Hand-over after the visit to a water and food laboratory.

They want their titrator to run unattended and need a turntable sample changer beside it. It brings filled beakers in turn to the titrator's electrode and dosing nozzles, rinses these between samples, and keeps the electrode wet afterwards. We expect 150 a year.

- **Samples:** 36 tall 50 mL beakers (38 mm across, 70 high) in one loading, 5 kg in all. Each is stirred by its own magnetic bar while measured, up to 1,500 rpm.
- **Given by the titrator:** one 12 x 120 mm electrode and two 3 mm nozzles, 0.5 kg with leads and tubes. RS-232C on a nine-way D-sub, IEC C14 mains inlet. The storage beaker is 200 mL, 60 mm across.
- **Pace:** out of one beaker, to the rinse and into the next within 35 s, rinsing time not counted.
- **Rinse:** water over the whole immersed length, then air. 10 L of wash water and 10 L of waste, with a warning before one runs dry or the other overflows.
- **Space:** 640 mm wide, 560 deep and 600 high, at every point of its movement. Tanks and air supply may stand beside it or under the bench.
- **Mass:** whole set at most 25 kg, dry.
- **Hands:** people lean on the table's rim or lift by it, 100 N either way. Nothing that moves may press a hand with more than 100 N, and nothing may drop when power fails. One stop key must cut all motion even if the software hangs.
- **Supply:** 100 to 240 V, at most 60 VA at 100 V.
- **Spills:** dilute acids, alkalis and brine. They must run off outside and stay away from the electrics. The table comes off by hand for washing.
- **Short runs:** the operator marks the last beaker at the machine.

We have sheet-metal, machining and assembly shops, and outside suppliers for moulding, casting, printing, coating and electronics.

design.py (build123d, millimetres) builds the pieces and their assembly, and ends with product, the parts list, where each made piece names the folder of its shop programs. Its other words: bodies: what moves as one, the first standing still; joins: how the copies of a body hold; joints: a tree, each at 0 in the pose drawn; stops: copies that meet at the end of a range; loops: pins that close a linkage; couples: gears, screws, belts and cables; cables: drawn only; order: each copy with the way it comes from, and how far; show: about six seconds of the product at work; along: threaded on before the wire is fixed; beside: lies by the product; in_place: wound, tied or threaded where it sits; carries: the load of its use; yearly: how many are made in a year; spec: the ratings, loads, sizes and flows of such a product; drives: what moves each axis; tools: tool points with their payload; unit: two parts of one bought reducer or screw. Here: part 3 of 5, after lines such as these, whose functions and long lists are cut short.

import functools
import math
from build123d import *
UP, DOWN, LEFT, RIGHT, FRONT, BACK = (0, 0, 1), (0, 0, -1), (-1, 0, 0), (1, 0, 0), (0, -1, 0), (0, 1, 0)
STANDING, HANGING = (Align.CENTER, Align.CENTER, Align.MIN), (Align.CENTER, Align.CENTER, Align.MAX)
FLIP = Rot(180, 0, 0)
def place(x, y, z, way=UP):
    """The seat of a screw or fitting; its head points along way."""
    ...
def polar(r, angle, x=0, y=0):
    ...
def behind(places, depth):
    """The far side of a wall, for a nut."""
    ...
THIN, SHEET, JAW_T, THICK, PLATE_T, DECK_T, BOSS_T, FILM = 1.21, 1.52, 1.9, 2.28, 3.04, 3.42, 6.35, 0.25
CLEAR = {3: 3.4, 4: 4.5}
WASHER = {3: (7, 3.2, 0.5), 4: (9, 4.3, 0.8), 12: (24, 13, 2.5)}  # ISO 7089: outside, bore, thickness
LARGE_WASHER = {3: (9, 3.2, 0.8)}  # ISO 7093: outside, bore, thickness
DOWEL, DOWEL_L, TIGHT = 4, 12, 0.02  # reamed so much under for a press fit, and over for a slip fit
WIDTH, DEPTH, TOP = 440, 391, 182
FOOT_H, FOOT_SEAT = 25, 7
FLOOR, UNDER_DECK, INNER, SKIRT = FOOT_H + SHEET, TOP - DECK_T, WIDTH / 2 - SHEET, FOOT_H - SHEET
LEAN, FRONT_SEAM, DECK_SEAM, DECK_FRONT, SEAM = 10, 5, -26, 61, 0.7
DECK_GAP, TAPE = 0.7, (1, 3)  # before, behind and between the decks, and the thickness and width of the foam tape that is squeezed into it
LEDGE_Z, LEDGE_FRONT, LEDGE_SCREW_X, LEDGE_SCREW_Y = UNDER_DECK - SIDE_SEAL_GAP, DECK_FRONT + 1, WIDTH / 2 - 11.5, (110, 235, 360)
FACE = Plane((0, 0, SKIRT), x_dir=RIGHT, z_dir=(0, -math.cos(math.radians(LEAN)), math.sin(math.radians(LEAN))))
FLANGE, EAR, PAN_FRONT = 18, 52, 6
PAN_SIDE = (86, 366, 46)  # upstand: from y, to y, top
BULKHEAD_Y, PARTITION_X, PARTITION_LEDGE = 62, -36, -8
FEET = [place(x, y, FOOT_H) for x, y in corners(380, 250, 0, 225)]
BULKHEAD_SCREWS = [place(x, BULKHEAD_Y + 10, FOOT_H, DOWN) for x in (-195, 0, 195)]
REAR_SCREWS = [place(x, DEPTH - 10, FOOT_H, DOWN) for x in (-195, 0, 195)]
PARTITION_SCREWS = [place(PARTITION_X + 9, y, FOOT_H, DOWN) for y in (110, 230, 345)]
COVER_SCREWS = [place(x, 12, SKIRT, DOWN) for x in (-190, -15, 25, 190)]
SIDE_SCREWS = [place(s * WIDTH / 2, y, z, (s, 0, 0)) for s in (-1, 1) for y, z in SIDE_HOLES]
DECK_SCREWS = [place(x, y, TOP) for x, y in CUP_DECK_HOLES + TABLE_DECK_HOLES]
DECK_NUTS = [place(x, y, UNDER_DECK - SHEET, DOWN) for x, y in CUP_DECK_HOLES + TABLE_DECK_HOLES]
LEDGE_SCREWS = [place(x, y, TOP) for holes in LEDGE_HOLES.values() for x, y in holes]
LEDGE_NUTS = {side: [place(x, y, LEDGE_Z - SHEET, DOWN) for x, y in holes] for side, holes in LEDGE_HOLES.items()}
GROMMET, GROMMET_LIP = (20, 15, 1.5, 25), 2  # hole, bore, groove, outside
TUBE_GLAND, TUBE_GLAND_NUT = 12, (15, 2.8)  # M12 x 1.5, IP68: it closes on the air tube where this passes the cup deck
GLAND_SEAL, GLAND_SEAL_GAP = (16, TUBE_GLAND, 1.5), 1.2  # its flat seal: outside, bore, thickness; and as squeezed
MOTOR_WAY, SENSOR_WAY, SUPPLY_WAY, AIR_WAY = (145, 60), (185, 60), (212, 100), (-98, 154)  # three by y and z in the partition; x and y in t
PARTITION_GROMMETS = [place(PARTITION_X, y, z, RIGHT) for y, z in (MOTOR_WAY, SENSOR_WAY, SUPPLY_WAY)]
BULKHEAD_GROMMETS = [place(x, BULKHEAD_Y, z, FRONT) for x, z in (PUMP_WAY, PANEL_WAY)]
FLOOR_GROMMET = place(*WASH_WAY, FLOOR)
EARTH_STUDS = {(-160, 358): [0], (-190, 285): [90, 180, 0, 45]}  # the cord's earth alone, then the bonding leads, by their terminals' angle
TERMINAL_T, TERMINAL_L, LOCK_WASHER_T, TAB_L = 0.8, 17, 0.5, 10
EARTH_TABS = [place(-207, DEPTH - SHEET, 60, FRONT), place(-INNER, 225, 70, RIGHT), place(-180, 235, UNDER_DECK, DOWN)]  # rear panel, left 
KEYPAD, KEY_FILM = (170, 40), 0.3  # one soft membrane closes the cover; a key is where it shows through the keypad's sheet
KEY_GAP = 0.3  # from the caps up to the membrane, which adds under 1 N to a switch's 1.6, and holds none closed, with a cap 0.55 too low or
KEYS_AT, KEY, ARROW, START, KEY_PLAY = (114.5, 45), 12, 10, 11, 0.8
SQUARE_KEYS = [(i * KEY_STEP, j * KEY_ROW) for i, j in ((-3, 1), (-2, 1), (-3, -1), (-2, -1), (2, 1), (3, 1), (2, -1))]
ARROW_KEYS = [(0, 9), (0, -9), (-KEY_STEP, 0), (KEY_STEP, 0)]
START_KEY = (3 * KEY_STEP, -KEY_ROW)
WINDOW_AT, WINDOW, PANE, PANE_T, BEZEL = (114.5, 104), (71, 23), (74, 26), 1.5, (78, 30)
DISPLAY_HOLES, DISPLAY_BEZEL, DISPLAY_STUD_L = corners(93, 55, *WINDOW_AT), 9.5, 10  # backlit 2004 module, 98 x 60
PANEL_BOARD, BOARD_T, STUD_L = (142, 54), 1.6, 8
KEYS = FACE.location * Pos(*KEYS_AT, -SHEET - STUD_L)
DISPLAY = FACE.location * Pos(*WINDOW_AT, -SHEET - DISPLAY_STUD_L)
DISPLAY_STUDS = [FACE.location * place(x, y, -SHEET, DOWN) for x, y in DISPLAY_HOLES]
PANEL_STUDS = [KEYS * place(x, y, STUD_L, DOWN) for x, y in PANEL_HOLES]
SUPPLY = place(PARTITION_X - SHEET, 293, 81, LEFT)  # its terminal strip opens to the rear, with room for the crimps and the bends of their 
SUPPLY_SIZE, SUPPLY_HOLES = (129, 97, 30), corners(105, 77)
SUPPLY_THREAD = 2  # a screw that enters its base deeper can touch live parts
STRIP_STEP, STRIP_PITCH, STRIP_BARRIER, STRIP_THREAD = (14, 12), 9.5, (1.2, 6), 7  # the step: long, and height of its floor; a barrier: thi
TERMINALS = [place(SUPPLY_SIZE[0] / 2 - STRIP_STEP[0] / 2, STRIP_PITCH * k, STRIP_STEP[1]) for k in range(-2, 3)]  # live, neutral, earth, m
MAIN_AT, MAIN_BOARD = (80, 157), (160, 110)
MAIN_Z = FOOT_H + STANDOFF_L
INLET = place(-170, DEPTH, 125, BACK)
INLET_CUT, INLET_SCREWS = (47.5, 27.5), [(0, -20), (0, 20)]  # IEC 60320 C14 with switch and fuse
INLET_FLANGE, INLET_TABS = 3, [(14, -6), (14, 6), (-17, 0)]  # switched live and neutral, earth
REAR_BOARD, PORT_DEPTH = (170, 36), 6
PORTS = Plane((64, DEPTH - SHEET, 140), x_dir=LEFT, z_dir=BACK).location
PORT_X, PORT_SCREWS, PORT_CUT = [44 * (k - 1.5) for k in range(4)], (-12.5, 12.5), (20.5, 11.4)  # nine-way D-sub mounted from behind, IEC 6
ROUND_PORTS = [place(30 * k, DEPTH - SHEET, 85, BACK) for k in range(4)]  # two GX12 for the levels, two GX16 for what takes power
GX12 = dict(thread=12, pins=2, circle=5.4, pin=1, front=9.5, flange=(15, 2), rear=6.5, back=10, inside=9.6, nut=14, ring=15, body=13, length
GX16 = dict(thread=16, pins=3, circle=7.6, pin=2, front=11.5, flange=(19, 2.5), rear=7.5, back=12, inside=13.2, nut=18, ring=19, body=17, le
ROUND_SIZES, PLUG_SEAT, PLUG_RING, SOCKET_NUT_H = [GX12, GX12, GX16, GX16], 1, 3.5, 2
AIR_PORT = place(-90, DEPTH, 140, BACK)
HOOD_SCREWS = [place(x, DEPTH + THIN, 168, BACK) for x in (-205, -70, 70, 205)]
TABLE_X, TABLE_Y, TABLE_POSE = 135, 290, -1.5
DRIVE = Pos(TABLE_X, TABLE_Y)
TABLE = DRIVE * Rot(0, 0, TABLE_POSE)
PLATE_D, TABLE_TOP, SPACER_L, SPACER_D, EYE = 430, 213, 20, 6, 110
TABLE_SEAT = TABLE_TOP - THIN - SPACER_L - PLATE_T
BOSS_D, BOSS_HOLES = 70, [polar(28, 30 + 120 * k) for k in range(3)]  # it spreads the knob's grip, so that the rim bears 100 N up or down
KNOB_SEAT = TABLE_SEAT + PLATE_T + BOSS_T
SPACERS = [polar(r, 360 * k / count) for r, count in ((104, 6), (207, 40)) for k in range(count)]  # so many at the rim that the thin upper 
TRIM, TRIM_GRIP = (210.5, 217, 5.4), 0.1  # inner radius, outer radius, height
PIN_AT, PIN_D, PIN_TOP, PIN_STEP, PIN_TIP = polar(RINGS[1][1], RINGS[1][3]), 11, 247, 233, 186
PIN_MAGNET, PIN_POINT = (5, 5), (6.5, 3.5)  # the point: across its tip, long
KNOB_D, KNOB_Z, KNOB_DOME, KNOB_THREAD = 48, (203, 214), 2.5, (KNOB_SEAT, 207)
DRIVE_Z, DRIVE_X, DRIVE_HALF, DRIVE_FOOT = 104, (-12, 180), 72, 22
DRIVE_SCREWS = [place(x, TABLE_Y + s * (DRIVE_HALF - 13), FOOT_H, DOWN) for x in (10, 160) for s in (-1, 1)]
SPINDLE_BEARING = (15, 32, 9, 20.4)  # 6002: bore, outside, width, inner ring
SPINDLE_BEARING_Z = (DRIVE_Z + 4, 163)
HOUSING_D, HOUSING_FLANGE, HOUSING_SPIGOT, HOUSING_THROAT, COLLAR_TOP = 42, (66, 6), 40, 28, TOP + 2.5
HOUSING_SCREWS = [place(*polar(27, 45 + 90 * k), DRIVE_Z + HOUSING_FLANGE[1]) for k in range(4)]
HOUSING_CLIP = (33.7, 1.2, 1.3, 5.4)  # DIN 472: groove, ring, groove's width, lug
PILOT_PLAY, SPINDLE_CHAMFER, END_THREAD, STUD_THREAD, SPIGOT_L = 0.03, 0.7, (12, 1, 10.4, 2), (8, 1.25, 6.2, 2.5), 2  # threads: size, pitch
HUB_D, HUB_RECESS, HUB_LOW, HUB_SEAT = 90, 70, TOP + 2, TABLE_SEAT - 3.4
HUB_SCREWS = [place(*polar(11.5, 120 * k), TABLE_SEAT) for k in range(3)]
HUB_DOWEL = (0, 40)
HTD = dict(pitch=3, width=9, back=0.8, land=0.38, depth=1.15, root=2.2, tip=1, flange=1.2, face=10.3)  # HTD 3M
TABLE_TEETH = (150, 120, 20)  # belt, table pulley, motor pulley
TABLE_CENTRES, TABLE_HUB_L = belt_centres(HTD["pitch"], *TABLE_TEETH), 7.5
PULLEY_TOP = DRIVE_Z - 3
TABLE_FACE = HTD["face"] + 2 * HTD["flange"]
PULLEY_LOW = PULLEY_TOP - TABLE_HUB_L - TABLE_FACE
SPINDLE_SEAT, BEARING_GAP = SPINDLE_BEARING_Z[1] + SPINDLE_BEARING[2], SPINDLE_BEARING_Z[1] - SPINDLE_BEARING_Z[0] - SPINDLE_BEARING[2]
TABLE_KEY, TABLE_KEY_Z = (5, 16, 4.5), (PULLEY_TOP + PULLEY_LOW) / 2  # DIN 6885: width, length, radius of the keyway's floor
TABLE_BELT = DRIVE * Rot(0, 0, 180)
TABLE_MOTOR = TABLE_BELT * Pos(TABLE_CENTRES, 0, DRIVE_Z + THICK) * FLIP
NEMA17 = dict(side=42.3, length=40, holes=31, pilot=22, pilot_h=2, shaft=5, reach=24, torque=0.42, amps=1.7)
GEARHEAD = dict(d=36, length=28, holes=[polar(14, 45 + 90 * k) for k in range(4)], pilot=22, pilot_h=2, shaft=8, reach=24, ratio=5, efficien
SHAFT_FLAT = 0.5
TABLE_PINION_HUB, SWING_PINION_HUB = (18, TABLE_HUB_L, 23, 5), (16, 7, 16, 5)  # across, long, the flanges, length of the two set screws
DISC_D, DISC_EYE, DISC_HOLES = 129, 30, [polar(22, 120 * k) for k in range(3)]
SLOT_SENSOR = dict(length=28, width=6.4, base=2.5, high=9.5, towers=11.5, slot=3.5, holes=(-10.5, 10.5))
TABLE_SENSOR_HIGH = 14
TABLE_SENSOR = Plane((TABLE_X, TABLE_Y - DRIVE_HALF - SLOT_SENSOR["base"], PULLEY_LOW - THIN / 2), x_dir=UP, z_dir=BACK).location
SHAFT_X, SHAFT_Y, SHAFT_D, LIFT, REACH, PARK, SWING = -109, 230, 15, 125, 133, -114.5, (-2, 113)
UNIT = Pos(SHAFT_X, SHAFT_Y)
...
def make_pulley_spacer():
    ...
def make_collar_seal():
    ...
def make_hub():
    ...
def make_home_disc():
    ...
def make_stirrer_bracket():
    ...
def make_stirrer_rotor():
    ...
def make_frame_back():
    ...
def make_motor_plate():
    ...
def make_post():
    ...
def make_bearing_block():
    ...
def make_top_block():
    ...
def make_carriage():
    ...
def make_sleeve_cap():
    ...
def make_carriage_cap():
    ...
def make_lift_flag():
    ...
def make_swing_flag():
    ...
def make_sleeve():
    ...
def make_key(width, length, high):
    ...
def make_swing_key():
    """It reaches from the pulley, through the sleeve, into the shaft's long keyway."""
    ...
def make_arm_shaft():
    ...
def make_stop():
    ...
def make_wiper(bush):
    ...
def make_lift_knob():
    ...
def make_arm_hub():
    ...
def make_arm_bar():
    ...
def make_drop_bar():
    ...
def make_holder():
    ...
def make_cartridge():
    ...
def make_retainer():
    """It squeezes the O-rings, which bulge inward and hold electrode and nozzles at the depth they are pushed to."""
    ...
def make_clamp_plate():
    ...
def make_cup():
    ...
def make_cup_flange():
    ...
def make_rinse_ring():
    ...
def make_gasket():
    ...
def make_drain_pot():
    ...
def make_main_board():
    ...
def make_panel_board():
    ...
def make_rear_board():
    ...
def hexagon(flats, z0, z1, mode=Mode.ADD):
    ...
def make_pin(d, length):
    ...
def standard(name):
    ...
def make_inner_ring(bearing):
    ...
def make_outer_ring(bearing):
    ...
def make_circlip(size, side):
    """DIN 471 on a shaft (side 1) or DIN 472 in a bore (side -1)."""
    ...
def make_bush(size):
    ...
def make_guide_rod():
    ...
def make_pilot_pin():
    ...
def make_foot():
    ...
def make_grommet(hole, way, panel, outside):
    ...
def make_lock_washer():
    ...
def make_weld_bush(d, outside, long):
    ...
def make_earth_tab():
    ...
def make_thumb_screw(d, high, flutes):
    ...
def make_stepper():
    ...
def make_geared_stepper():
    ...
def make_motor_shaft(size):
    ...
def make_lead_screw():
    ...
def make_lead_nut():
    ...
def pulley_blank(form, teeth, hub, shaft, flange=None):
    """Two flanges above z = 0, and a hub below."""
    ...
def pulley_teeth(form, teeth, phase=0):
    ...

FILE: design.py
def hub_taps(hub):
    """Over the shaft's flat, and a quarter turn from it."""
    return [place(0, hub[0] / 2, -hub[1] / 2, BACK), place(hub[0] / 2, 0, -hub[1] / 2, RIGHT)]


def make_motor_pulley(form, teeth, hub, size):
    with BuildPart() as wheel:
        pulley_blank(form, teeth, hub, size["shaft"], hub[2])
        drill(hub_taps(hub), 3, (hub[0] - size["shaft"]) / 2 + 0.6)
        pulley_teeth(form, teeth)
    return wheel.part


def make_table_pulley():
    with BuildPart() as wheel:
        pulley_blank(HTD, TABLE_TEETH[1], (36, TABLE_HUB_L), SPINDLE_BEARING[0])
        block(0, TABLE_KEY[2] + TABLE_KEY[0] + 0.3, -TABLE_KEY[0] / 2, TABLE_KEY[0] / 2, -20, 20, Mode.SUBTRACT)
        drill(on(TABLE_FACE, DISC_HOLES), 3, 8)
        with PolarLocations(38, 6, 30):
            Hole(11)
        pulley_teeth(HTD, TABLE_TEETH[1], 0.5)
    return wheel.part


def make_swing_pulley():
    with BuildPart() as wheel:
        pulley_blank(GT2, SWING_TEETH[1], SWING_HUB, SLEEVE_BEARING[0])
        block(-SWING_KEY[3] - 0.1, 0, -SWING_KEY[0] / 2, SWING_KEY[0] / 2, -20, 20, Mode.SUBTRACT)
        drill(SWING_PULLEY_TAPS, 3, 7)
        pulley_teeth(GT2, SWING_TEETH[1])
    return wheel.part

def make_belt(form, teeth, centres):
    """Round a large pulley at the origin and a small one on +x."""
    big, small = (n * form["pitch"] / math.tau for n in teeth[1:])
    leave = math.acos((big - small) / centres)
    wrap, run, length = big * (math.pi - leave), centres * math.sin(leave), teeth[0] * form["pitch"]

    def at(s, out):
        s %= length
        s, side = min(s, length - s), 1 if s <= length / 2 else -1
        if s < wrap:
            x, y = polar(big + out, 180 - math.degrees(s / big))
        elif s < wrap + run:
            x, y = polar(s - wrap, math.degrees(leave) - 90, *polar(big + out, math.degrees(leave)))
        else:
            x, y = polar(small + out, math.degrees((length / 2 - s) / small), centres)
        return x, side * y

    land, crest, back = -form["land"], -form["land"] - form["depth"], form["back"]
    tooth = [(-form["root"] / 2, land), (-form["tip"] / 2, crest), (form["tip"] / 2, crest), (form["root"] / 2, land)]
    with BuildLine() as outside:
        ThreePointArc(at(-wrap, back), at(0, back), at(wrap, back))
        Line(at(wrap, back), at(wrap + run, back))
        ThreePointArc(at(wrap + run, back), at(length / 2, back), at(-wrap - run, back))
        Line(at(-wrap - run, back), at(-wrap, back))
    inside = Wire.make_polygon([at(k * form["pitch"] + u, out) for k in range(teeth[0]) for u, out in tooth])
    with BuildPart() as belt:
        extrude(Pos(0, 0, -form["width"] / 2) * Face(outside.wire(), [inside]), amount=form["width"], dir=UP)
    return belt.part


def make_stirrer_motor():
    size = STIRRER_MOTOR
    with BuildPart() as motor:
        disc(size["d"], -size["length"], 0)
        disc(size["pilot"], 0, 1.5)
        disc(size["shaft"] + 0.1, -12, 2, mode=Mode.SUBTRACT)
        drill(on(0, size["holes"]), 3, 4.5)
    return motor.part


# Sensors and electrics


def make_slot_sensor(high):
    size = SLOT_SENSOR
    with BuildPart() as sensor:
        Box(size["length"], size["width"], size["base"], align=STANDING)
        Box(size["towers"], size["width"], high, align=STANDING)
        with Locations((0, 0, size["base"])):
            Box(size["slot"], size["width"], high, align=STANDING, mode=Mode.SUBTRACT)
        drill(sensor_screws(Pos()), 3.2, size["base"])
    return sensor.part


def make_pin_sensor():
    return make_pin(8, PIN_SENSOR_L)


def make_cup_sensor():
    return make_pin(*CUP_SENSOR[:2])


def make_supply():
    long, wide, high = SUPPLY_SIZE
    with BuildPart() as supply:
        Box(long, wide, high, align=STANDING)
        block(long / 2 - STRIP_STEP[0], long / 2, -wide / 2 + 2, wide / 2, STRIP_STEP[1], high, Mode.SUBTRACT)
        with Locations(TERMINALS[2]), GridLocations(0, STRIP_PITCH, 1, len(TERMINALS) + 1):
            Box(STRIP_STEP[0], *STRIP_BARRIER, align=STANDING)
        drill(TERMINALS, 4, STRIP_THREAD)
        with Locations((-7, 0, high)), GridLocations(8, 28, 13, 3):
            Box(3, 22, 1, align=HANGING, mode=Mode.SUBTRACT)
        drill(on(0, SUPPLY_HOLES, DOWN), 3, SUPPLY_THREAD)
    return supply.part


def make_inlet():
    with BuildPart() as inlet:
        extrude(rounded(-26, 26, -15.5, 15.5, 2), amount=INLET_FLANGE)
        extrude(rounded(-6, 6, -25, 25, 5), amount=INLET_FLANGE)
        extrude(rounded(*(s * (v / 2 - 0.2) for v in INLET_CUT for s in (-1, 1)), 2), amount=-24)
        block(-22, -5.5, -12.2, 12.2, -14, INLET_FLANGE, Mode.SUBTRACT)
        block(-4, 4.5, -12, 12, INLET_FLANGE, INLET_FLANGE + 0.6)  # fuse drawer
        block(8, 20, -9, 9, INLET_FLANGE, INLET_FLANGE + 3.5)  # rocker
        with Locations(*[(x, y, -24) for x, y in INLET_TABS]):
            Box(0.8, 4.8, 8, align=HANGING)
        countersink(on(INLET_FLANGE, INLET_SCREWS), 3, INLET_FLANGE)
    return inlet.part


def make_mains_plug():
    with BuildPart() as plug:
        block(-21.8, -5.7, -12, 12, -14, INLET_FLANGE)
        extrude(Pos(0, 0, INLET_FLANGE) * rounded(-23.5, -4.5, -14, 14, 3), amount=28)
        disc(10, 30, 48, (-14, 0))
    return plug.part


def make_ring_terminal():
    with BuildPart() as terminal:
        disc(8, 0, TERMINAL_T)
        block(-2, 2, -8, 0, 0, TERMINAL_T)
        block(-2, 2, -TERMINAL_L, -8, 0, 4)
        Hole(2.15)
    return terminal.part


def make_round_socket(size):
    with BuildPart() as socket:
        disc(size["thread"], -size["rear"], size["front"])
        disc(size["flange"][0], -size["flange"][1], 0)
        disc(size["inside"], PLUG_SEAT, size["front"], mode=Mode.SUBTRACT)
        with Locations((0, 0, -size["back"])), PolarLocations(size["circle"] / 2, size["pins"]):
            Cylinder(size["pin"] / 2, size["back"] + 7, align=STANDING)
    return socket.part


def make_panel_nut(d, flats, high):
    with BuildPart() as nut:
        hexagon(flats, 0, high)
        Hole(d / 2)
    return nut.part


def make_sub_socket():
    with BuildPart() as socket:
        extrude(rounded(-15.4, 15.4, -6.25, 6.25, 1), amount=-PORT_DEPTH)
        with BuildSketch() as shell:
            Trapezoid(17, 7.9, 80)
            fillet(shell.vertices(), 2.2)
        extrude(amount=6)
        with Locations(*[(2.77 * (k - n / 2), y, 6) for n, y in ((4, -1.42), (3, 1.42)) for k in range(n + 1)]):
            Hole(0.55, 4)
        drill(on(0, [(u, 0) for u in PORT_SCREWS]), 3, PORT_DEPTH)
    return socket.part


def make_jack_post():
    with BuildPart() as stud:
        hexagon(5, 0, 4.8)
        disc(3, -6, 0)
        disc(2.5, 1, 4.8, mode=Mode.SUBTRACT)
    return stud.part


def make_display():
    with BuildPart() as display:
        Box(98, 60, BOARD_T, align=HANGING)
        Box(96.8, 39.5, DISPLAY_BEZEL, align=STANDING)
        drill(on(0, [(x - WINDOW_AT[0], y - WINDOW_AT[1]) for x, y in DISPLAY_HOLES]), 3, BOARD_T)
    return display.part


def make_key_switch(across, r):
    top = STUD_L + SHEET - KEY_GAP
    with BuildPart() as key:
        Box(6, 6, 3.6, align=STANDING)
        disc(3.5, 0, top)
        with BuildSketch(Plane.XY.offset(top)):
            RectangleRounded(across, across, r) if r else Circle(across / 2)
        extrude(amount=-4)
        fillet(key.faces().sort_by(Axis.Z)[-1].edges(), 0.2)
    return key.part


def make_float_switch(length):
    with BuildPart() as switch:
        disc(8, -length, DISC_TOP + FLOAT_STUB)
        hexagon(13, -4, 0)
        disc(21, 4 - length, 26 - length)
        disc(14, -length, 1.5 - length)
    return switch.part


def make_sub_plug():
    with BuildPart() as plug:
        with BuildSketch():
            Polygon((0, -16), (17, -16), (17, -10), (36, -10), (36, 10), (17, 10), (17, 16), (0, 16), align=None)
        extrude(amount=15)
        chamfer(plug.faces().sort_by(Axis.Z)[-1].edges(), 1)
        block(-6, 0, -8.5, 8.5, 3.5, 11.5)
        extrude(Pos(0, 0, 15) * rounded(6, 10.5, -6, 6, 1), amount=-0.5, mode=Mode.SUBTRACT)
        with Locations(*on(15, [(19.5, -6), (19.5, 6)])):  # the hood's two screws, sunk
            Cylinder(2.4, 1.5, align=HANGING, mode=Mode.SUBTRACT)
            Cylinder(1.9, 1.5, align=HANGING)
            Cylinder(0.8, 1, align=HANGING, mode=Mode.SUBTRACT)
        with Locations(place(36, 0, 7.5, RIGHT)):
            Cone(3.5, 2.5, SUB_PLUG_L - 36, align=STANDING)
        with Locations(*[place(-4, u, 7.5, RIGHT) for u in PORT_SCREWS]):  # locking screws
            Cylinder(1.5, 52, align=STANDING)
            with Locations((0, 0, 51)):
                Cylinder(3.5, 10, align=STANDING)
    return plug.part


def make_link_plug():
    with BuildPart() as plug:
        extrude(rounded(0, 24, -9, 9, 2), amount=8)
        block(-6, 0, -7, 7, 1.5, 6.5)
        block(-6, -1, -6.2, 6.2, 2.3, 5.7, Mode.SUBTRACT)
        block(10, 24, -2.5, 2.5, 8, 9)  # spine
        with Locations((15, 0, 4)), GridLocations(2, 19, 5, 2):  # ribbed release buttons
            Box(1.2, 2, 5)
        with Locations((-3, 0, 4)), GridLocations(0, 16, 1, 2):  # latches
            Box(7, 1, 3)
        with Locations(place(24, 0, 4, RIGHT)):
            Cone(4, 2.5, LINK_PLUG_L - 24, align=STANDING)
    return plug.part


def make_round_plug(size):
    with BuildPart() as plug:
        disc(size["body"], PLUG_RING, size["length"])
        disc(size["ring"], PLUG_RING, 14)
        disc(size["thread"], PLUG_RING, size["front"] - PLUG_SEAT, mode=Mode.SUBTRACT)
        disc(size["inside"] - 0.3, 0, size["length"])
        with PolarLocations(size["circle"] / 2, size["pins"]):
            Cylinder(size["pin"] / 2 + 0.05, 7, align=STANDING, mode=Mode.SUBTRACT)
    return plug.part


def make_wall_plug():
    with BuildPart() as plug:
        extrude(rounded(0, 30, -11, 11, 3), amount=16)
        with Locations(place(30, 0, 8, RIGHT)):
            Cone(6, 4.5, 14, align=STANDING)
        for y in (-6.35, 6.35):  # NEMA 5-15 blades and earth pin
            block(-16, 0, y - 0.75, y + 0.75, 1, 7.35)
        with Locations(place(0, 0, 13, LEFT)):
            Cylinder(2.4, 20, align=STANDING)
    return plug.part


# Pumps, fittings and tanks


def barb(d, z0, z1, head=4):
    disc(d - 0.8, z0, z1)
    with Locations((0, 0, z1)):
        Cone(d / 2, d / 2 - 0.6, head, align=HANGING)


def make_elbow(size, push_in=False):
    _, way, body, tail = size
    middle, reach = body / 2 + 1, COLLAR_AT if push_in else body / 2 + BARB_L
    with BuildPart() as elbow:
        disc(PIPE_THREAD[0], -ELBOW_THREAD, SHOULDER_GAP)
        disc(body, SHOULDER_GAP, body + 1)
        fillet(rims(elbow.part, body, body + 1), 2)
        with Locations(place(0, 0, middle, RIGHT)):
            if push_in:
                disc(body - 1.2, 0, reach)
                disc(*TUBE_SOCKET, reach, mode=Mode.SUBTRACT)
            else:
                barb(tail, 0, reach)
            Cylinder(way / 2, reach, align=STANDING, mode=Mode.SUBTRACT)
        disc(way, -ELBOW_THREAD, middle + way / 4, mode=Mode.SUBTRACT)
    return elbow.part


def make_release_collar():
    return ring(SMALL_FITTING[2] + 0.5, TUBE_SOCKET[0], COLLAR_H)


def make_nipple(size, length):
    thread, way, body, tail = size
    with BuildPart() as nipple:
        disc(thread, -ELBOW_THREAD, 0)
        hexagon(body - 1, 0, 4)
        barb(tail, 4, length, 0.4 * length)
        Hole(way / 2)
    return nipple.part


def make_waste_elbow():
    with BuildPart() as elbow:
        disc(WASTE_THREAD, 0, 12)
        hexagon(24, -3, 0)
        disc(19, WASTE_DROP - 9, -3)
        with Locations(place(0, 0, WASTE_DROP, RIGHT)):
            barb(TANK_NIPPLE[3], 0, WASTE_TAIL)
            Cylinder(4.5, WASTE_TAIL, align=STANDING, mode=Mode.SUBTRACT)
        disc(13, WASTE_DROP - 6.5, 12, mode=Mode.SUBTRACT)
    return elbow.part


def make_wall_nipple():
    with BuildPart() as nipple:
        hexagon(14, 0, 4)
        disc(10, -10, 0)
        barb(6.5, 4, 4 + BARB_L)
        disc(SMALL_FITTING[3] - 0.3, -10 - BARB_L, -10)
        Hole(SMALL_FITTING[1] / 2)
    return nipple.part


def make_intake():
    with BuildPart() as intake:
        hexagon(12, 0, 3)
        disc(11, 3, 11)
        chamfer(rims(intake.part, 11, 11), 1)
        disc(10, -16, 0)
        Hole(3.3)
    return intake.part


def make_filter():
    with BuildPart() as bowl:
        disc(24, 8, 40)
        fillet(bowl.edges().filter_by(GeomType.CIRCLE), 3)
        disc(14, 0, 8)
        barb(SMALL_FITTING[3], 40, 40 + BARB_L)
        disc(10, 0, 8, mode=Mode.SUBTRACT)
        Hole(SMALL_FITTING[1] / 2)
    return bowl.part


def make_water_pump():
    with BuildPart() as pump:
        extrude(rounded(*(s * v / 2 for v in WATER_FOOT for s in (-1, 1)), 4), amount=PUMP_FOOT)
        extrude(rounded(WATER_HEAD - 14, WATER_HEAD + 14, -15, 15, 3), amount=2 * WATER_AXIS - 2)
        with Locations(place(WATER_HEAD, 0, WATER_AXIS, LEFT)):
            Cylinder(13, 50, align=STANDING)
        with Locations(place(WATER_HEAD, -15, WATER_AXIS, FRONT)):
            barb(SMALL_FITTING[3], 0, BARB_L)
        drill([WATER_OUTLET], SMALL_FITTING[0], ELBOW_THREAD + 1)
        drill([WATER_OUTLET], SMALL_FITTING[1], 30 + BARB_L)
        drill(on(PUMP_FOOT, WATER_HOLES), CLEAR[4], PUMP_FOOT)
    return pump.part


def make_check_valve():
    with BuildPart() as valve:
        disc(SMALL_FITTING[0], -ELBOW_THREAD, 0)
        hexagon(11, 0, 14)
        barb(SMALL_FITTING[3], 14, 14 + BARB_L)
        Hole(SMALL_FITTING[1] / 2)
    return valve.part


def make_air_pump():
    with BuildPart() as pump:
        extrude(rounded(*(s * v / 2 for v in AIR_FOOT for s in (-1, 1)), 4), amount=PUMP_FOOT)
        extrude(rounded(-27, 27, -50, 0, 6), amount=74)
        with Locations(place(0, 0, 27, BACK)):
            Cylinder(22, 62, align=STANDING)
        for at in AIR_BARBS:
            with Locations(at):
                barb(SMALL_FITTING[3], 0, BARB_L)
        drill(AIR_BARBS[:1], SMALL_FITTING[1], 54 + 2 * BARB_L, -BARB_L)
        drill(on(PUMP_FOOT, AIR_HOLES), CLEAR[4], PUMP_FOOT)
    return pump.part


def tank_body(wall):
    """A can that rises to a round-shouldered hump behind its neck."""
    with BuildPart(mode=Mode.PRIVATE) as body:
        for k, (y, high, shoulder) in enumerate(TANK_ROWS):
            with BuildSketch(ACROSS.offset(-y - wall * ((k == 0) - (k == len(TANK_ROWS) - 1)))) as section:
                with Locations((0, wall)):
                    Rectangle(TANK_W - 2 * wall, high - 2 * wall, align=(Align.CENTER, Align.MIN))
                fillet(section.vertices().group_by(Axis.Y)[-1], shoulder - wall)
                fillet(section.vertices().group_by(Axis.Y)[0], TANK_R + 3 - wall)
        loft()
        fillet([e for face in body.faces().filter_by(Axis.Y) for e in face.edges()], TANK_R - wall)
    return body.part


def make_tank():
    high, (start, end, top) = TANK_ROWS[1][1], TANK_HANDLE
    with BuildPart() as tank:
        add(tank_body(0))
        disc(NECK_D, high - 6, NECK_TOP, (0, NECK_Y))
        with BuildSketch(Plane.YZ) as handle:
            Polygon((start, high - 5), (start + 12, top), (end, top), (end, top - 12), (start + 22, top - 12), (start + 14, high - 5), align=None)
            fillet([v for v in handle.vertices() if v.Y > high and v.X < end], 8)
        extrude(amount=13, both=True)
        add(tank_body(TANK_WALL), mode=Mode.SUBTRACT)
        disc(NECK_D - 7, high - 10, NECK_TOP, (0, NECK_Y), Mode.SUBTRACT)
    return tank.part


def make_tank_cap():
    low, top = CAP_LOW - NECK_TOP, TANK_DISC[1] + 3
    with BuildPart() as cap:
        disc(CAP_D - 2, low, top)
        fillet(rims(cap.part, CAP_D - 2, top), 2)
        disc(CAP_D + 1, low, low + 3)
        with Locations((0, 0, low)), PolarLocations(CAP_D / 2 - 1, 16):
            Box(2, 2.5, top - low - 3, align=STANDING)
        disc(NECK_D, low, TANK_DISC[1], mode=Mode.SUBTRACT)
        Hole(TANK_BOSS[0] / 2 + 0.3)
    return cap.part


# Knob, trim and clip


def make_knob():
    with BuildPart() as knob:
        with BuildSketch(Plane.XY.offset(KNOB_Z[0])) as grip:
            Circle(KNOB_D / 2)
            with PolarLocations(KNOB_D / 2 + 9, 6, 30):
                Circle(12, mode=Mode.SUBTRACT)
            fillet(grip.vertices(), 4)
        extrude(amount=KNOB_Z[1] - KNOB_Z[0])
        with BuildSketch(Plane.XZ):  # the top is domed round a flat for the chain's screw
            with BuildLine():
                flat, rim = (4, KNOB_Z[1]), (KNOB_D / 2 + 1, KNOB_Z[1] - KNOB_DOME)
                Polyline(flat, (flat[0], flat[1] + 1), (rim[0], flat[1] + 1), rim)
                RadiusArc(flat, rim, 2.5 * KNOB_D)
            make_face()
        revolve(axis=Axis.Z, mode=Mode.SUBTRACT)
        disc(22, KNOB_SEAT, KNOB_Z[0])
        disc(STUD_THREAD[0], *KNOB_THREAD, mode=Mode.SUBTRACT)
        drill([place(0, 0, KNOB_Z[1])], 3, 6)
    return knob.part


def make_trim(t):
    inner, outer, high = TRIM
    with BuildPart() as trim:
        with BuildSketch(Plane.XZ) as section:
            with Locations((inner, t / 2)):
                RectangleRounded(outer - inner, high, 1.6, align=(Align.MIN, Align.CENTER))
                Rectangle(PLATE_D / 2 - inner, t - TRIM_GRIP, align=(Align.MIN, Align.CENTER), mode=Mode.SUBTRACT)
        revolve(axis=Axis.Z)
    return trim.part


def make_lead_clip():
    with BuildPart() as clip:
        with BuildSketch(Plane.YZ) as section:
            Polygon((-10, 0), (10, 0), (10, 8), (-6, 8), (-8, 6), (-7, 5), (-5, 6.6), (8.5, 6.6), (8.5, CLIP_BASE), (-10, CLIP_BASE), align=None)
        extrude(amount=CLIP_L)
    return clip.part


# Where the pieces sit

TABLE_PINION = TABLE_MOTOR * Pos(0, 0, THICK + DRIVE_Z - PULLEY_TOP + TABLE_HUB_L)
SWING_PINION = UNIT * SWING_MOTOR * Pos(0, 0, SWING_PULLEY_LOW - MOTOR_PLATE_Z[0])
LIFT_MOTOR = UNIT * Pos(*LEAD_SCREW, MOTOR_PLATE_Z[0]) * Rot(0, 0, -90)
SWING_FLAG = UNIT * Rot(0, 0, SWING_FLAG_POSE)
STIRRER_MOTORS = on(BRACKET_Z - THICK, STIRRERS)
PLATES = [TABLE * Pos(0, 0, z) for z in (TABLE_SEAT, TABLE_TOP - THIN)]
END_PIN = TABLE * Pos(*PIN_AT)
CARTRIDGE = ARM * Pos(REACH, 0)
O_RINGS = [CARTRIDGE * Pos(x, y, CARTRIDGE_FOOT + O_RING_ROOM / 2) for x, y, *_ in CARTRIDGE_BORES]
POT = Pos(*POT_AT, FLOOR)
WASTE = Pos(*POT_AT, FOOT_H) * Rot(0, 0, WASTE_TURN)
WATER = WATER_PUMP * Pos(0, 0, WATER_MOUNT)
BLOWER = BOX * AIR_PUMP * Pos(0, 0, AIR_MOUNT)
FILTER = BOX * BOX_INTAKE * Pos(0, 0, -9) * FLIP
REAR = PORTS * Pos(0, 0, -PORT_DEPTH - BOARD_T)
SUB_PLUG, LINK_PLUG, WALL_PLUG = [Pos(x, y) * Rot(0, 0, turn) for x, y, turn in ((547, -11, 186), (622, 15, 140), (-460, 580, -5))]
PUMP_PLUG = Pos(548, 56, GX16["ring"] / 2) * Rot(0, 0, 80) * Rot(0, 90, 0)
LEVEL_PLUGS = [at * Pos(0, 0, PLUG_SEAT) for at in ROUND_PORTS[:2]]
EARTH_TERMINALS = [Pos(*at, FLOOR + k * TERMINAL_T) * Rot(0, 0, angle) for at, angles in EARTH_STUDS.items() for k, angle in enumerate(angles)]
SUPPLY_TERMINALS = [SUPPLY * at * Rot(0, 0, 90) for at in TERMINALS]
EARTH_SEATS = [Pos(*at, FLOOR + len(angles) * TERMINAL_T) for at, angles in EARTH_STUDS.items()]
REAR_CLIP = Pos(80, TABLE_Y - DRIVE_HALF + 10, DRIVE_Z) * Rot(0, 0, 90)
SENSOR_CLIP = UNIT * place(-41, FRAME_Y[0], 260, FRONT) * Rot(0, 0, 90)
FLOAT_L = (270, 70)  # wash water nearly empty, waste nearly full
BEARING_STACKS = {"Spindle": (SPINDLE_BEARING, "6002", [DRIVE * Pos(0, 0, z) for z in SPINDLE_BEARING_Z]),
                  "Sleeve": (SLEEVE_BEARING, "6804", [UNIT * Pos(0, 0, SLEEVE_SEAT + k * SLEEVE_BEARING[2]) for k in range(2)]),
                  "Carriage": (CARRIAGE_BEARING, "6802", [UNIT * Pos(0, 0, CARRIAGE_SEAT + k * CARRIAGE_BEARING[2]) for k in range(2)])}


def within(frame, places):
    return [frame * p for p in places]


def above(places, height):
    return [p * Pos(0, 0, height) for p in places]


def between(places, front, back):
    return [p for p in places if front < p.position.Y < back]


def set_screws(pinion, hub, motor):
    return [pinion * at * Pos(0, 0, (motor["shaft"] - hub[0]) / 2 + hub[3] - flat) for at, flat in zip(hub_taps(hub), (SHAFT_FLAT, 0))]


EAR_SCREWS, UPSTAND_SCREWS, CORNER_SCREWS = (between(SIDE_SCREWS, *span) for span in ((0, EAR), PAN_SIDE[:2], (DEPTH - FLANGE, DEPTH)))
CLINCHED = {  # the self-clinching nuts, by the sheet that holds them
    "Sheet nut": {"Pan": behind(COVER_SCREWS + UPSTAND_SCREWS, 2 * SHEET), "Bulkhead": behind(BULKHEAD_SCREWS, 2 * SHEET),
                  "Partition": behind(PARTITION_SCREWS, 2 * SHEET) + behind(BRACKET_SCREWS, THICK + SHEET),
                  "Rear panel": behind(REAR_SCREWS + CORNER_SCREWS, 2 * SHEET) + behind(INLET_SEATS, SHEET) + behind(HOOD_SCREWS, THIN + SHEET),
                  "Left cover": behind(EAR_SCREWS[:2], 2 * SHEET), "Right cover": behind(EAR_SCREWS[2:], 2 * SHEET), "Box base": behind(within(BOX, BOX_SCREWS), THIN + SHEET),
                  "Drive deck": behind(TABLE_SENSOR_SCREWS, SLOT_SENSOR["base"] + THICK)},
    "Deck nut": {"Bulkhead": between(DECK_NUTS, 0, BULKHEAD_Y + FLANGE), "Partition": between(DECK_NUTS, BULKHEAD_Y + FLANGE, DEPTH - FLANGE),
                 "Rear panel": between(DECK_NUTS, DEPTH - FLANGE, DEPTH), "Side panel": LEDGE_NUTS[-1], "Right side panel": LEDGE_NUTS[1],
                 "Drive deck": behind(DRIVE_SCREWS, SHEET + THICK) + behind(within(DRIVE, HOUSING_SCREWS), HOUSING_FLANGE[1] + THICK) + behind(SLIDE_SEATS, 2 * THICK)},
}
# Set screws, the spindle's nut, and the screws of the motors, the air pump and all that moves go in with medium threadlocker; fittings with PTFE tape,
# and all screws that pass a deck with thread sealant.
FASTENERS = {
    "Sheet nut": ("CLINCH M3", sum(CLINCHED["Sheet nut"].values(), [])),
    "Deck nut": ("CLINCH M4", sum(CLINCHED["Deck nut"].values(), [])),
    "Foot nut": ("CLINCH M6", above(FEET, SHEET)),
    "Foot screw": ("ISO7045 M6x14", behind(FEET, FOOT_SEAT)),
    "Standoff": ("STANDOFF M3x8", on(FOOT_H, MAIN_POSTS)),
    "Main board screw": ("ISO7045 M3x6", on(MAIN_Z + BOARD_T, MAIN_POSTS)),
    "Earth stud": ("STUD M4x12", on(FOOT_H, EARTH_STUDS)),
    "Earth nut": ("ISO4032 M4", above(EARTH_SEATS, LOCK_WASHER_T)),
    "Bulkhead screw": ("ISO7045 M3x5", BULKHEAD_SCREWS),
    "Partition screw": ("ISO7045 M3x5", PARTITION_SCREWS),
    "Rear screw": ("ISO7045 M3x5", REAR_SCREWS),
    "Cover screw": ("ISO7045 M3x5", COVER_SCREWS),
    "Side screw": ("ISO7045 M3x5", SIDE_SCREWS),
    "Hood screw": ("ISO7045 M3x5", HOOD_SCREWS),
    "Deck screw": ("ISO10642 M4x8", DECK_SCREWS),
    "Ledge screw": ("ISO10642 M4x10", LEDGE_SCREWS),
    "Panel screw": ("ISO7045 M3x6", above(PANEL_STUDS, STUD_L + BOARD_T)),
    "Display screw": ("ISO7045 M2.5x6", above(DISPLAY_STUDS, DISPLAY_STUD_L + BOARD_T)),
    "Supply washer": ("ISO7093 M3", SUPPLY_SEATS),
    "Supply screw": ("ISO7045 M3x4", above(SUPPLY_SEATS, LARGE_WASHER[3][2])),  # never longer, and never without their washers, which keep them clear of the supply's live parts
    "Terminal screw": ("ISO7045 M4x6", above(SUPPLY_TERMINALS, TERMINAL_T)),
    "Inlet screw": ("ISO10642 M3x6", above(INLET_SEATS, INLET_FLANGE)),
    "Air port nut": ("ISO4035 M10x1", behind([AIR_PORT], SHEET)),
    "Water pump nut": ("ISO10511 M4", behind(WATER_MOUNTS, SHEET) + above(WATER_MOUNTS, WATER_MOUNT + PUMP_FOOT)),
    "Drive deck screw": ("ISO7045 M4x6", DRIVE_SCREWS),
    "Housing screw": ("ISO4762 M4x12", within(DRIVE, HOUSING_SCREWS)),
    "Gearhead screw": ("ISO7045 M3x6", GEARHEAD_SCREWS),
    "Table motor washer": ("ISO7089 M4", SLIDE_SEATS),
    "Table motor screw": ("ISO4762 M4x8", above(SLIDE_SEATS, WASHER[4][2])),
    "Table pinion set screw": ("ISO4026 M3x5", set_screws(TABLE_PINION, TABLE_PINION_HUB, GEARHEAD)),
    "Table sensor screw": ("ISO7045 M3x8", TABLE_SENSOR_SCREWS),
    "Disc screw": ("ISO7045 M3x6", within(TABLE, on(PULLEY_LOW - THIN, DISC_HOLES, DOWN))),
    "Spindle washer": ("ISO7089 M12", [TABLE * place(0, 0, PULLEY_LOW, DOWN)]),
    "Spindle nut": ("ISO4035 M12x1", [TABLE * place(0, 0, PULLEY_LOW - WASHER[12][2], DOWN)]),
    "Hub screw": ("ISO10642 M3x8", within(TABLE, HUB_SCREWS)),
    "Hub dowel": ("ISO2338 4x8", [TABLE * place(*HUB_DOWEL, HUB_LOW)]),
    "Lower plate screw": ("ISO10642 M3x8", within(TABLE, on(TABLE_SEAT, SPACERS, DOWN))),
    "Boss screw": ("ISO10642 M3x8", within(TABLE, on(TABLE_SEAT, BOSS_HOLES, DOWN))),
    "Upper plate screw": ("ISO7045 M3x6", within(TABLE, on(TABLE_TOP, SPACERS))),
    "Chain screw": ("ISO7045 M3x5", [TABLE * place(0, 0, KNOB_Z[1]), END_PIN * place(0, 0, PIN_TOP)]),
    "Pin magnet": ("MAGNET 5x5", [END_PIN * place(0, 0, PIN_TIP + PIN_MAGNET[1], DOWN)]),
    "Bracket screw": ("ISO7045 M3x6", BRACKET_SCREWS),
    "Stirrer screw": ("ISO7045 M3x6", STIRRER_SCREWS),
    "Rotor set screw": ("ISO4026 M3x4", [Pos(*at) * ROTOR_SET_SCREW * Pos(0, 0, -SHAFT_FLAT) for at in STIRRERS]),
    "Rotor magnet": ("MAGNET 15x5", [Pos(*at) * p for at in STIRRERS for p in on(ROTOR_Z[2] - MAGNET[1], MAGNETS)]),
    "Upper sensor nut": ("ISO4035 M8x1", on(BRACKET_Z, PIN_SENSORS)),
    "Lower sensor nut": ("ISO4035 M8x1", on(BRACKET_Z - THICK, PIN_SENSORS, DOWN)),
    "Unit screw": ("ISO7045 M4x10", UNIT_FOOT_SCREWS),
    "Frame screw": ("ISO4762 M4x12", within(UNIT, sum(FRAME_SCREWS, []))),

    "Frame dowel": ("ISO2338 4x12", [UNIT * p * Pos(0, 0, -DOWEL_L) for p in sum(FRAME_DOWELS, [])]),
    "Post screw": ("ISO4762 M4x16", within(UNIT, on(MOTOR_PLATE_Z[1], POSTS))),
    "Lift motor screw": ("ISO4762 M3x12", within(UNIT, on(MOTOR_PLATE_Z[1], LIFT_MOTOR_HOLES))),
    "Swing motor washer": ("ISO7089 M3", within(UNIT, SWING_MOTOR_SEATS)),
    "Swing motor screw": ("ISO4762 M3x12", within(UNIT, above(SWING_MOTOR_SEATS, WASHER[3][2]))),
    "Swing pinion set screw": ("ISO4026 M3x5", set_screws(SWING_PINION, SWING_PINION_HUB, NEMA17)),
    "Swing sensor screw": ("ISO7045 M3x8", within(UNIT, SWING_SENSOR_SCREWS)),
    "Lift sensor screw": ("ISO7045 M3x8", within(UNIT, LIFT_SENSOR_SCREWS)),
    "Swing stop pin": ("ISO2338 8x30", [UNIT * place(*SWING_STOP, MOTOR_PLATE_Z[0])]),
    "Sleeve cap screw": ("ISO7045 M3x6", within(UNIT, on(BEARING_BLOCK_Z[1] + THIN, SLEEVE_CAP_HOLES))),
    "Carriage cap screw": ("ISO7045 M3x6", within(UNIT, on(CARRIAGE_Z[1] + THIN, CARRIAGE_CAP_HOLES))),
    "Swing flag screw": ("ISO7045 M3x6", within(SWING_FLAG, on(SWING_FLAG_Z + SHEET, SWING_FLAG_HOLES))),
    "Lift flag screw": ("ISO7045 M3x6", within(UNIT, LIFT_FLAG_SCREWS)),
    "Lead nut screw": ("ISO4762 M3x10", within(UNIT, on(CARRIAGE_Z[0] - NUT_FLANGE, NUT_HOLES, DOWN))),
    "Guide set screw": ("ISO4026 M4x10", within(UNIT, GUIDE_SET_SCREWS)),
    "Column screw": ("ISO7045 M3x8", within(UNIT, COLUMN_SCREWS)),
    "Lift knob screw": ("ISO4026 M3x5", [UNIT * Pos(*LEAD_SCREW) * LIFT_KNOB_SCREW * Pos(0, 0, -1)]),
    "Arm set screw": ("ISO4026 M3x4", [ARM * ARM_SET_SCREW]),
    "Tail set screw": ("ISO4026 M6x8", [ARM * TAIL_SET_SCREW]),
    "Holder insert": ("INSERT M4x4", within(ARM, CARTRIDGE_INSERTS)),
    "Electrode ring": ("ORING 11.5x1.5", O_RINGS[:1]),  # FKM, like the nozzles' rings
    "Nozzle ring": ("ORING 2.8x1.5", O_RINGS[1:]),
    "Retainer screw": ("ISO7045 M3x10", within(CARTRIDGE, on(CARTRIDGE_LOW, RETAINER_HOLES, DOWN))),
    "Lap screw": ("ISO4762 M3x12", within(ARM, LAP_SCREWS)),
    "Drop screw": ("ISO4762 M3x10", within(ARM, DROP_SCREWS)),
    "Holder screw": ("ISO4762 M3x25", within(ARM, HOLDER_SCREWS)),
    "Ring screw": ("DIN965 M3x50", within(CUP, on(CUP_TOP, CUP_SCREW_HOLES))),
    "Flange screw": ("ISO7045 M3x8", CUP_FLANGE_SCREWS),
    "Beaker holder screw": ("ISO7045 M3x6", STORAGE_SCREWS),
    "Box foot": ("FOOT 28x6", within(BOX, BOX_FEET)),
    "Box screw": ("ISO7045 M3x5", within(BOX, BOX_SCREWS)),
    "Air mount screw": ("ISO7045 M4x5", within(BOX, behind(AIR_MOUNTS, SHEET))),
    "Air pump screw": ("ISO7045 M4x6", within(BOX, above(AIR_MOUNTS, AIR_MOUNT + PUMP_FOOT))),
    "Box nut": ("ISO4035 M10x1", behind(within(BOX, [BOX_INTAKE, BOX_OUTLET]), SHEET)),
    "Gland": ("GLAND M16", [BOX * BOX_CORD]),
    "Tube gland": ("GLAND M12", on(TOP + GLAND_SEAL_GAP, [AIR_WAY])),
}


def fasteners(name):
    size, places = FASTENERS[name]
    return [at * standard(size) for at in places]


def rings(name, make):
    size, _, places = BEARING_STACKS[name]
    return [at * make(size) for at in places]


if __name__ == "__main__":
    table_spacer, leg, rotor, tank = make_table_spacer(), make_post(), make_stirrer_rotor(), make_tank()
    foot, grommet, weld_bush, sensor, jack_post, sub_socket = make_foot(), make_grommet(*GROMMET), make_weld_bush(3, 5, STUD_L), make_slot_sensor(SLOT_SENSOR["high"]), make_jack_post(), make_sub_socket()
    square_key, arrow_key = make_key_switch(KEY, 2), make_key_switch(ARROW, 0)
    assembly = Compound(children=[
        make_pan(),  # Pan-1
        make_bulkhead(),  # Bulkhead-1
        make_partition(),  # Partition-1
        make_rear_panel(),  # Rear panel-1
        make_drip_hood(),  # Drip hood-1
        *[at * make_pilot_pin() for at in PILOT_PINS],  # Pilot pin
        make_side_panel(),  # Side panel-1
        make_right_side_panel(),  # Right side panel-1
        *[Pos(side * LEDGE_SCREW_X, 0, LEDGE_Z) * make_side_seal() for side in (-1, 1)],  # Side seal
        make_left_cover(),  # Left cover-1
        make_right_cover(),  # Right cover-1
        make_cup_deck(),  # Cup deck-1
        make_table_deck(),  # Table deck-1
        *[Pos(0, y) * make_cup_deck_tape() for y in (DECK_FRONT - TAPE[0], DEPTH - DECK_GAP)],  # Cup deck tape
        make_table_deck_tape(),  # Table deck tape-1
        make_cover_tape(),  # Cover tape-1
        make_hose_seal(),  # Hose seal-1
        UNIT * make_column(),  # Column-1
        UNIT * make_column_back(),  # Column back-1
        UNIT * Pos(0, 0, TOP) * make_column_seal(),  # Column seal-1
        *[jaw * make_beaker_holder() for jaw in STORAGE_JAWS],  # Beaker holder
        *[at * foot for at in FEET],  # Foot
        *[at * grommet for at in [*PARTITION_GROMMETS, *BULKHEAD_GROMMETS, FLOOR_GROMMET]],  # Grommet
        *fasteners("Tube gland"),  # Tube gland
        Pos(*AIR_WAY, TOP) * ring(*GLAND_SEAL),  # Gland seal-1
        place(*AIR_WAY, UNDER_DECK, DOWN) * make_panel_nut(TUBE_GLAND, *TUBE_GLAND_NUT),  # Tube gland nut-1
        FACE.location * make_left_overlay(),  # Left overlay-1
        FACE.location * make_right_overlay(),  # Right overlay-1
        FACE.location * make_display_overlay(),  # Display overlay-1
        FACE.location * Pos(*KEYS_AT, KEY_FILM) * make_keypad_sheet(),  # Keypad sheet-1
        FACE.location * Pos(*KEYS_AT) * make_key_film(),  # Key film-1
        FACE.location * Pos(*WINDOW_AT) * make_pane(),  # Pane-1
        DISPLAY * make_display(),  # Display-1
        *[at * make_weld_bush(2.5, 4, DISPLAY_STUD_L) for at in DISPLAY_STUDS],  # Display bush
        *[at * weld_bush for at in PANEL_STUDS],  # Weld bush
        KEYS * Pos(0, 0, -BOARD_T) * make_panel_board(),  # Panel board-1
        *[KEYS * Pos(*at) * square_key for at in SQUARE_KEYS],  # Function key
        *[KEYS * Pos(*at) * arrow_key for at in ARROW_KEYS],  # Arrow key
        KEYS * Pos(*START_KEY) * make_key_switch(START, 0),  # Start stop key-1
        Pos(*MAIN_AT, MAIN_Z) * make_main_board(),  # Main board-1
        SUPPLY * make_supply(),  # Power supply-1
        *[at * make_ring_terminal() for at in SUPPLY_TERMINALS],  # Supply terminal
        INLET * make_inlet(),  # Mains inlet-1
        INLET * make_mains_plug(),  # Mains plug-1
        *[at * make_ring_terminal() for at in EARTH_TERMINALS],  # Earth terminal
        *[at * make_lock_washer() for at in EARTH_SEATS],  # Lock washer
        *[at * make_earth_tab() for at in EARTH_TABS[:2]],  # Earth tab
        EARTH_TABS[2] * make_earth_tab(),  # Deck earth tab-1
        REAR * make_rear_board(),  # Rear board-1
        *[PORTS * Pos(x, 0) * sub_socket for x in PORT_X],  # Port socket
        *[at * jack_post for at in JACK_POSTS],  # Jack post
        *[at * make_round_socket(GX12) for at in ROUND_PORTS[:2]],  # Level socket
        *[at * make_round_socket(GX16) for at in ROUND_PORTS[2:]],  # Power socket
        *[at * make_panel_nut(GX12["thread"], GX12["nut"], SOCKET_NUT_H) for at in above(ROUND_PORTS[:2], SHEET)],  # Socket nut
        *[at * make_panel_nut(GX16["thread"], GX16["nut"], SOCKET_NUT_H) for at in above(ROUND_PORTS[2:], SHEET)],  # Power socket nut
        make_drive_deck(),  # Drive deck-1
        DRIVE * make_housing(),  # Spindle housing-1
        DRIVE * Pos(0, 0, TOP) * make_collar_seal(),  # Collar seal-1
        *rings("Spindle", make_outer_ring),  # Spindle outer ring
        *rings("Spindle", make_inner_ring),  # Spindle inner ring
        DRIVE * Pos(0, 0, SPINDLE_BEARING_Z[1] - BEARING_GAP) * make_outer_spacer(),  # Outer spacer-1
        DRIVE * Pos(0, 0, SPINDLE_BEARING_Z[1] - BEARING_GAP) * make_inner_spacer(),  # Inner spacer-1
        DRIVE * Pos(0, 0, PULLEY_TOP) * make_pulley_spacer(),  # Pulley spacer-1
        DRIVE * Pos(0, 0, SPINDLE_SEAT) * make_circlip(HOUSING_CLIP, -1),  # Housing circlip-1
        TABLE * make_spindle(),  # Spindle-1
        TABLE * Pos(TABLE_KEY[2], 0, TABLE_KEY_Z) * make_key(*TABLE_KEY[:2], TABLE_KEY[0]),  # Table key-1
        TABLE * Pos(0, 0, PULLEY_TOP - TABLE_HUB_L) * FLIP * make_table_pulley(),  # Table pulley-1
        TABLE * Pos(0, 0, PULLEY_LOW - THIN) * make_home_disc(),  # Home disc-1
        TABLE_SENSOR * make_slot_sensor(TABLE_SENSOR_HIGH),  # Table sensor-1
        TABLE_MOTOR * make_motor_slide(),  # Motor slide-1
        TABLE_MOTOR * make_geared_stepper(),  # Table motor-1
        TABLE_MOTOR * make_motor_shaft(GEARHEAD),  # Table motor shaft-1
        TABLE_PINION * make_motor_pulley(HTD, TABLE_TEETH[2], TABLE_PINION_HUB, GEARHEAD),  # Table pinion-1
        TABLE_BELT * Pos(0, 0, PULLEY_LOW + TABLE_FACE / 2) * make_belt(HTD, TABLE_TEETH, TABLE_CENTRES),  # Table belt-1
        TABLE * make_hub(),  # Table hub-1
        PLATES[0] * make_lower_plate(),  # Lower plate-1
        PLATES[0] * Pos(0, 0, PLATE_T) * make_table_boss(),  # Table boss-1
        PLATES[1] * make_upper_plate(),  # Upper plate-1
        *[PLATES[0] * Pos(*at, PLATE_T) * table_spacer for at in SPACERS],  # Table spacer
        PLATES[0] * make_trim(PLATE_T),  # Lower trim-1
        PLATES[1] * make_trim(THIN),  # Upper trim-1
        TABLE * make_knob(),  # Knob-1
        END_PIN * make_end_pin(),  # End pin-1
        make_stirrer_bracket(),  # Stirrer bracket-1
        *[at * make_stirrer_motor() for at in STIRRER_MOTORS],  # Stirrer motor
        *[at * make_motor_shaft(STIRRER_MOTOR) for at in STIRRER_MOTORS],  # Stirrer shaft
        *[Pos(*at) * rotor for at in STIRRERS],  # Stirrer rotor
        *[Pos(*at, PIN_SENSOR_TOP - PIN_SENSOR_L) * make_pin_sensor() for at in PIN_SENSORS],  # Pin sensor
        UNIT * make_frame_back(),  # Frame back-1
        UNIT * make_motor_plate(),  # Motor plate-1
        *[UNIT * Pos(*at, FLOOR) * leg for at in POSTS],  # Post
        UNIT * make_bearing_block(),  # Bearing block-1
        UNIT * make_top_block(),  # Top block-1
        UNIT * Pos(*GUIDE, BEARING_BLOCK_Z[0]) * make_guide_rod(),  # Guide rod-1
        *[UNIT * Pos(*GUIDE, z) * make_stop() for z in STOP_LEVELS],  # Rubber stop
        UNIT * Pos(0, 0, TOP_BLOCK_Z[1]) * make_bush(SHAFT_BUSH),  # Shaft bush-1
        UNIT * Pos(*LEAD_SCREW, TOP_BLOCK_Z[1]) * make_bush(SMALL_BUSH),  # Lead screw bush-1
        UNIT * Pos(0, 0, TOP_BLOCK_Z[1] + 1) * make_wiper(SHAFT_BUSH),  # Wiper-1
        UNIT * Pos(*LEAD_SCREW, TOP_BLOCK_Z[1] + 1) * make_wiper(SMALL_BUSH),  # Screw wiper-1
        LIFT_MOTOR * make_stepper(),  # Lift motor-1
        LIFT_MOTOR * make_lead_screw(),  # Lead screw-1
        UNIT * Pos(*LEAD_SCREW) * make_lift_knob(),  # Lift knob-1
        UNIT * Pos(*LEAD_SCREW, CARRIAGE_Z[0]) * make_lead_nut(),  # Lead nut-1
        UNIT * make_carriage(),  # Carriage-1
        *rings("Carriage", make_outer_ring),  # Carriage outer ring
        *rings("Carriage", make_inner_ring),  # Carriage inner ring
        UNIT * Pos(0, 0, CARRIAGE_Z[1]) * make_carriage_cap(),  # Carriage cap-1
        UNIT * make_lift_flag(),  # Lift flag-1
        *[UNIT * at * sensor for at in LIFT_SENSORS],  # Lift sensor
        UNIT * SWING_MOTOR * make_stepper(),  # Swing motor-1
        UNIT * SWING_MOTOR * make_motor_shaft(NEMA17),  # Swing motor shaft-1
        SWING_PINION * make_motor_pulley(GT2, SWING_TEETH[2], SWING_PINION_HUB, NEMA17),  # Swing pinion-1
        UNIT * SWING_BELT * Pos(0, 0, (SWING_PULLEY_LOW + SWING_FLAG_Z) / 2) * make_belt(GT2, SWING_TEETH, SWING_CENTRES),  # Swing belt-1
        ARM * Pos(0, 0, SWING_FLAG_Z) * FLIP * make_swing_pulley(),  # Swing pulley-1
        SWING_FLAG * make_swing_flag(),  # Swing flag-1
        *[UNIT * at * sensor for at in SWING_SENSORS],  # Swing sensor
        ARM * make_sleeve(),  # Swing sleeve-1
        ARM * Pos(-SWING_KEY[3], 0, sum(SWING_KEY_Z) / 2) * make_swing_key(),  # Swing key-1
        *rings("Sleeve", make_outer_ring),  # Sleeve outer ring
        *rings("Sleeve", make_inner_ring),  # Sleeve inner ring
        UNIT * Pos(0, 0, BEARING_BLOCK_Z[1]) * make_sleeve_cap(),  # Sleeve cap-1
        *[ARM * Pos(0, 0, z) * make_circlip(SLEEVE_CLIP, 1) for z in (BEARING_BLOCK_Z[1], SWING_PULLEY_LOW - SLEEVE_CLIP[1])],  # Sleeve circlip
        ARM * make_arm_shaft(),  # Arm shaft-1
        *[ARM * Pos(0, 0, z) * make_circlip(SHAFT_CLIP, 1) for z in (CARRIAGE_SEAT - SHAFT_CLIP[1], CARRIAGE_Z[1])],  # Shaft circlip
        ARM * make_arm_hub(),  # Arm hub-1
        ARM * make_arm_bar(),  # Arm bar-1
        ARM * make_drop_bar(),  # Drop bar-1
        ARM * make_holder(),  # Cartridge holder-1
        CARTRIDGE * make_cartridge(),  # Cartridge-1
        CARTRIDGE * Pos(0, 0, CARTRIDGE_LOW) * make_retainer(),  # Retainer-1
        *[ARM * at * make_thumb_screw(10, 12, 4) for at in CARTRIDGE_SCREWS],  # Cartridge screw
        ARM * Pos(CLAMP_AT, 0, HOLDER_Z[1]) * make_clamp_plate(),  # Clamp plate-1
        ARM * Pos(CLAMP_AT, 0, HOLDER_Z[1] + THIN) * make_thumb_screw(14, 9, 8),  # Clamp screw-1
        *[at * make_lead_clip() for at in (ARM * Pos(0, 0, ARM_Z[1]), REAR_CLIP, SENSOR_CLIP)],  # Lead clip
        CUP * make_cup(),  # Rinse cup-1
        CUP * Pos(0, 0, TOP) * make_cup_flange(),  # Cup flange-1
        CUP * Pos(0, 0, CUP_SPLIT) * make_gasket(),  # Gasket-1
        CUP * make_rinse_ring(),  # Rinse ring-1
        CUP * CUP_LEVEL * Pos(0, 0, -CUP_SENSOR[2]) * make_cup_sensor(),  # Cup sensor-1
        *[CUP * at * make_elbow(SMALL_FITTING, push_in=True) for at in (SHOWER, AIR)],  # Ring elbow
        *[CUP * at * place(COLLAR_AT, 0, SMALL_FITTING[2] / 2 + 1, RIGHT) * make_release_collar() for at in (SHOWER, AIR)],  # Release collar
        *[CUP * at * make_elbow(LARGE_FITTING) for at in (DRAIN, OVERFLOW)],  # Cup elbow
        POT * make_drain_pot(),  # Drain pot-1
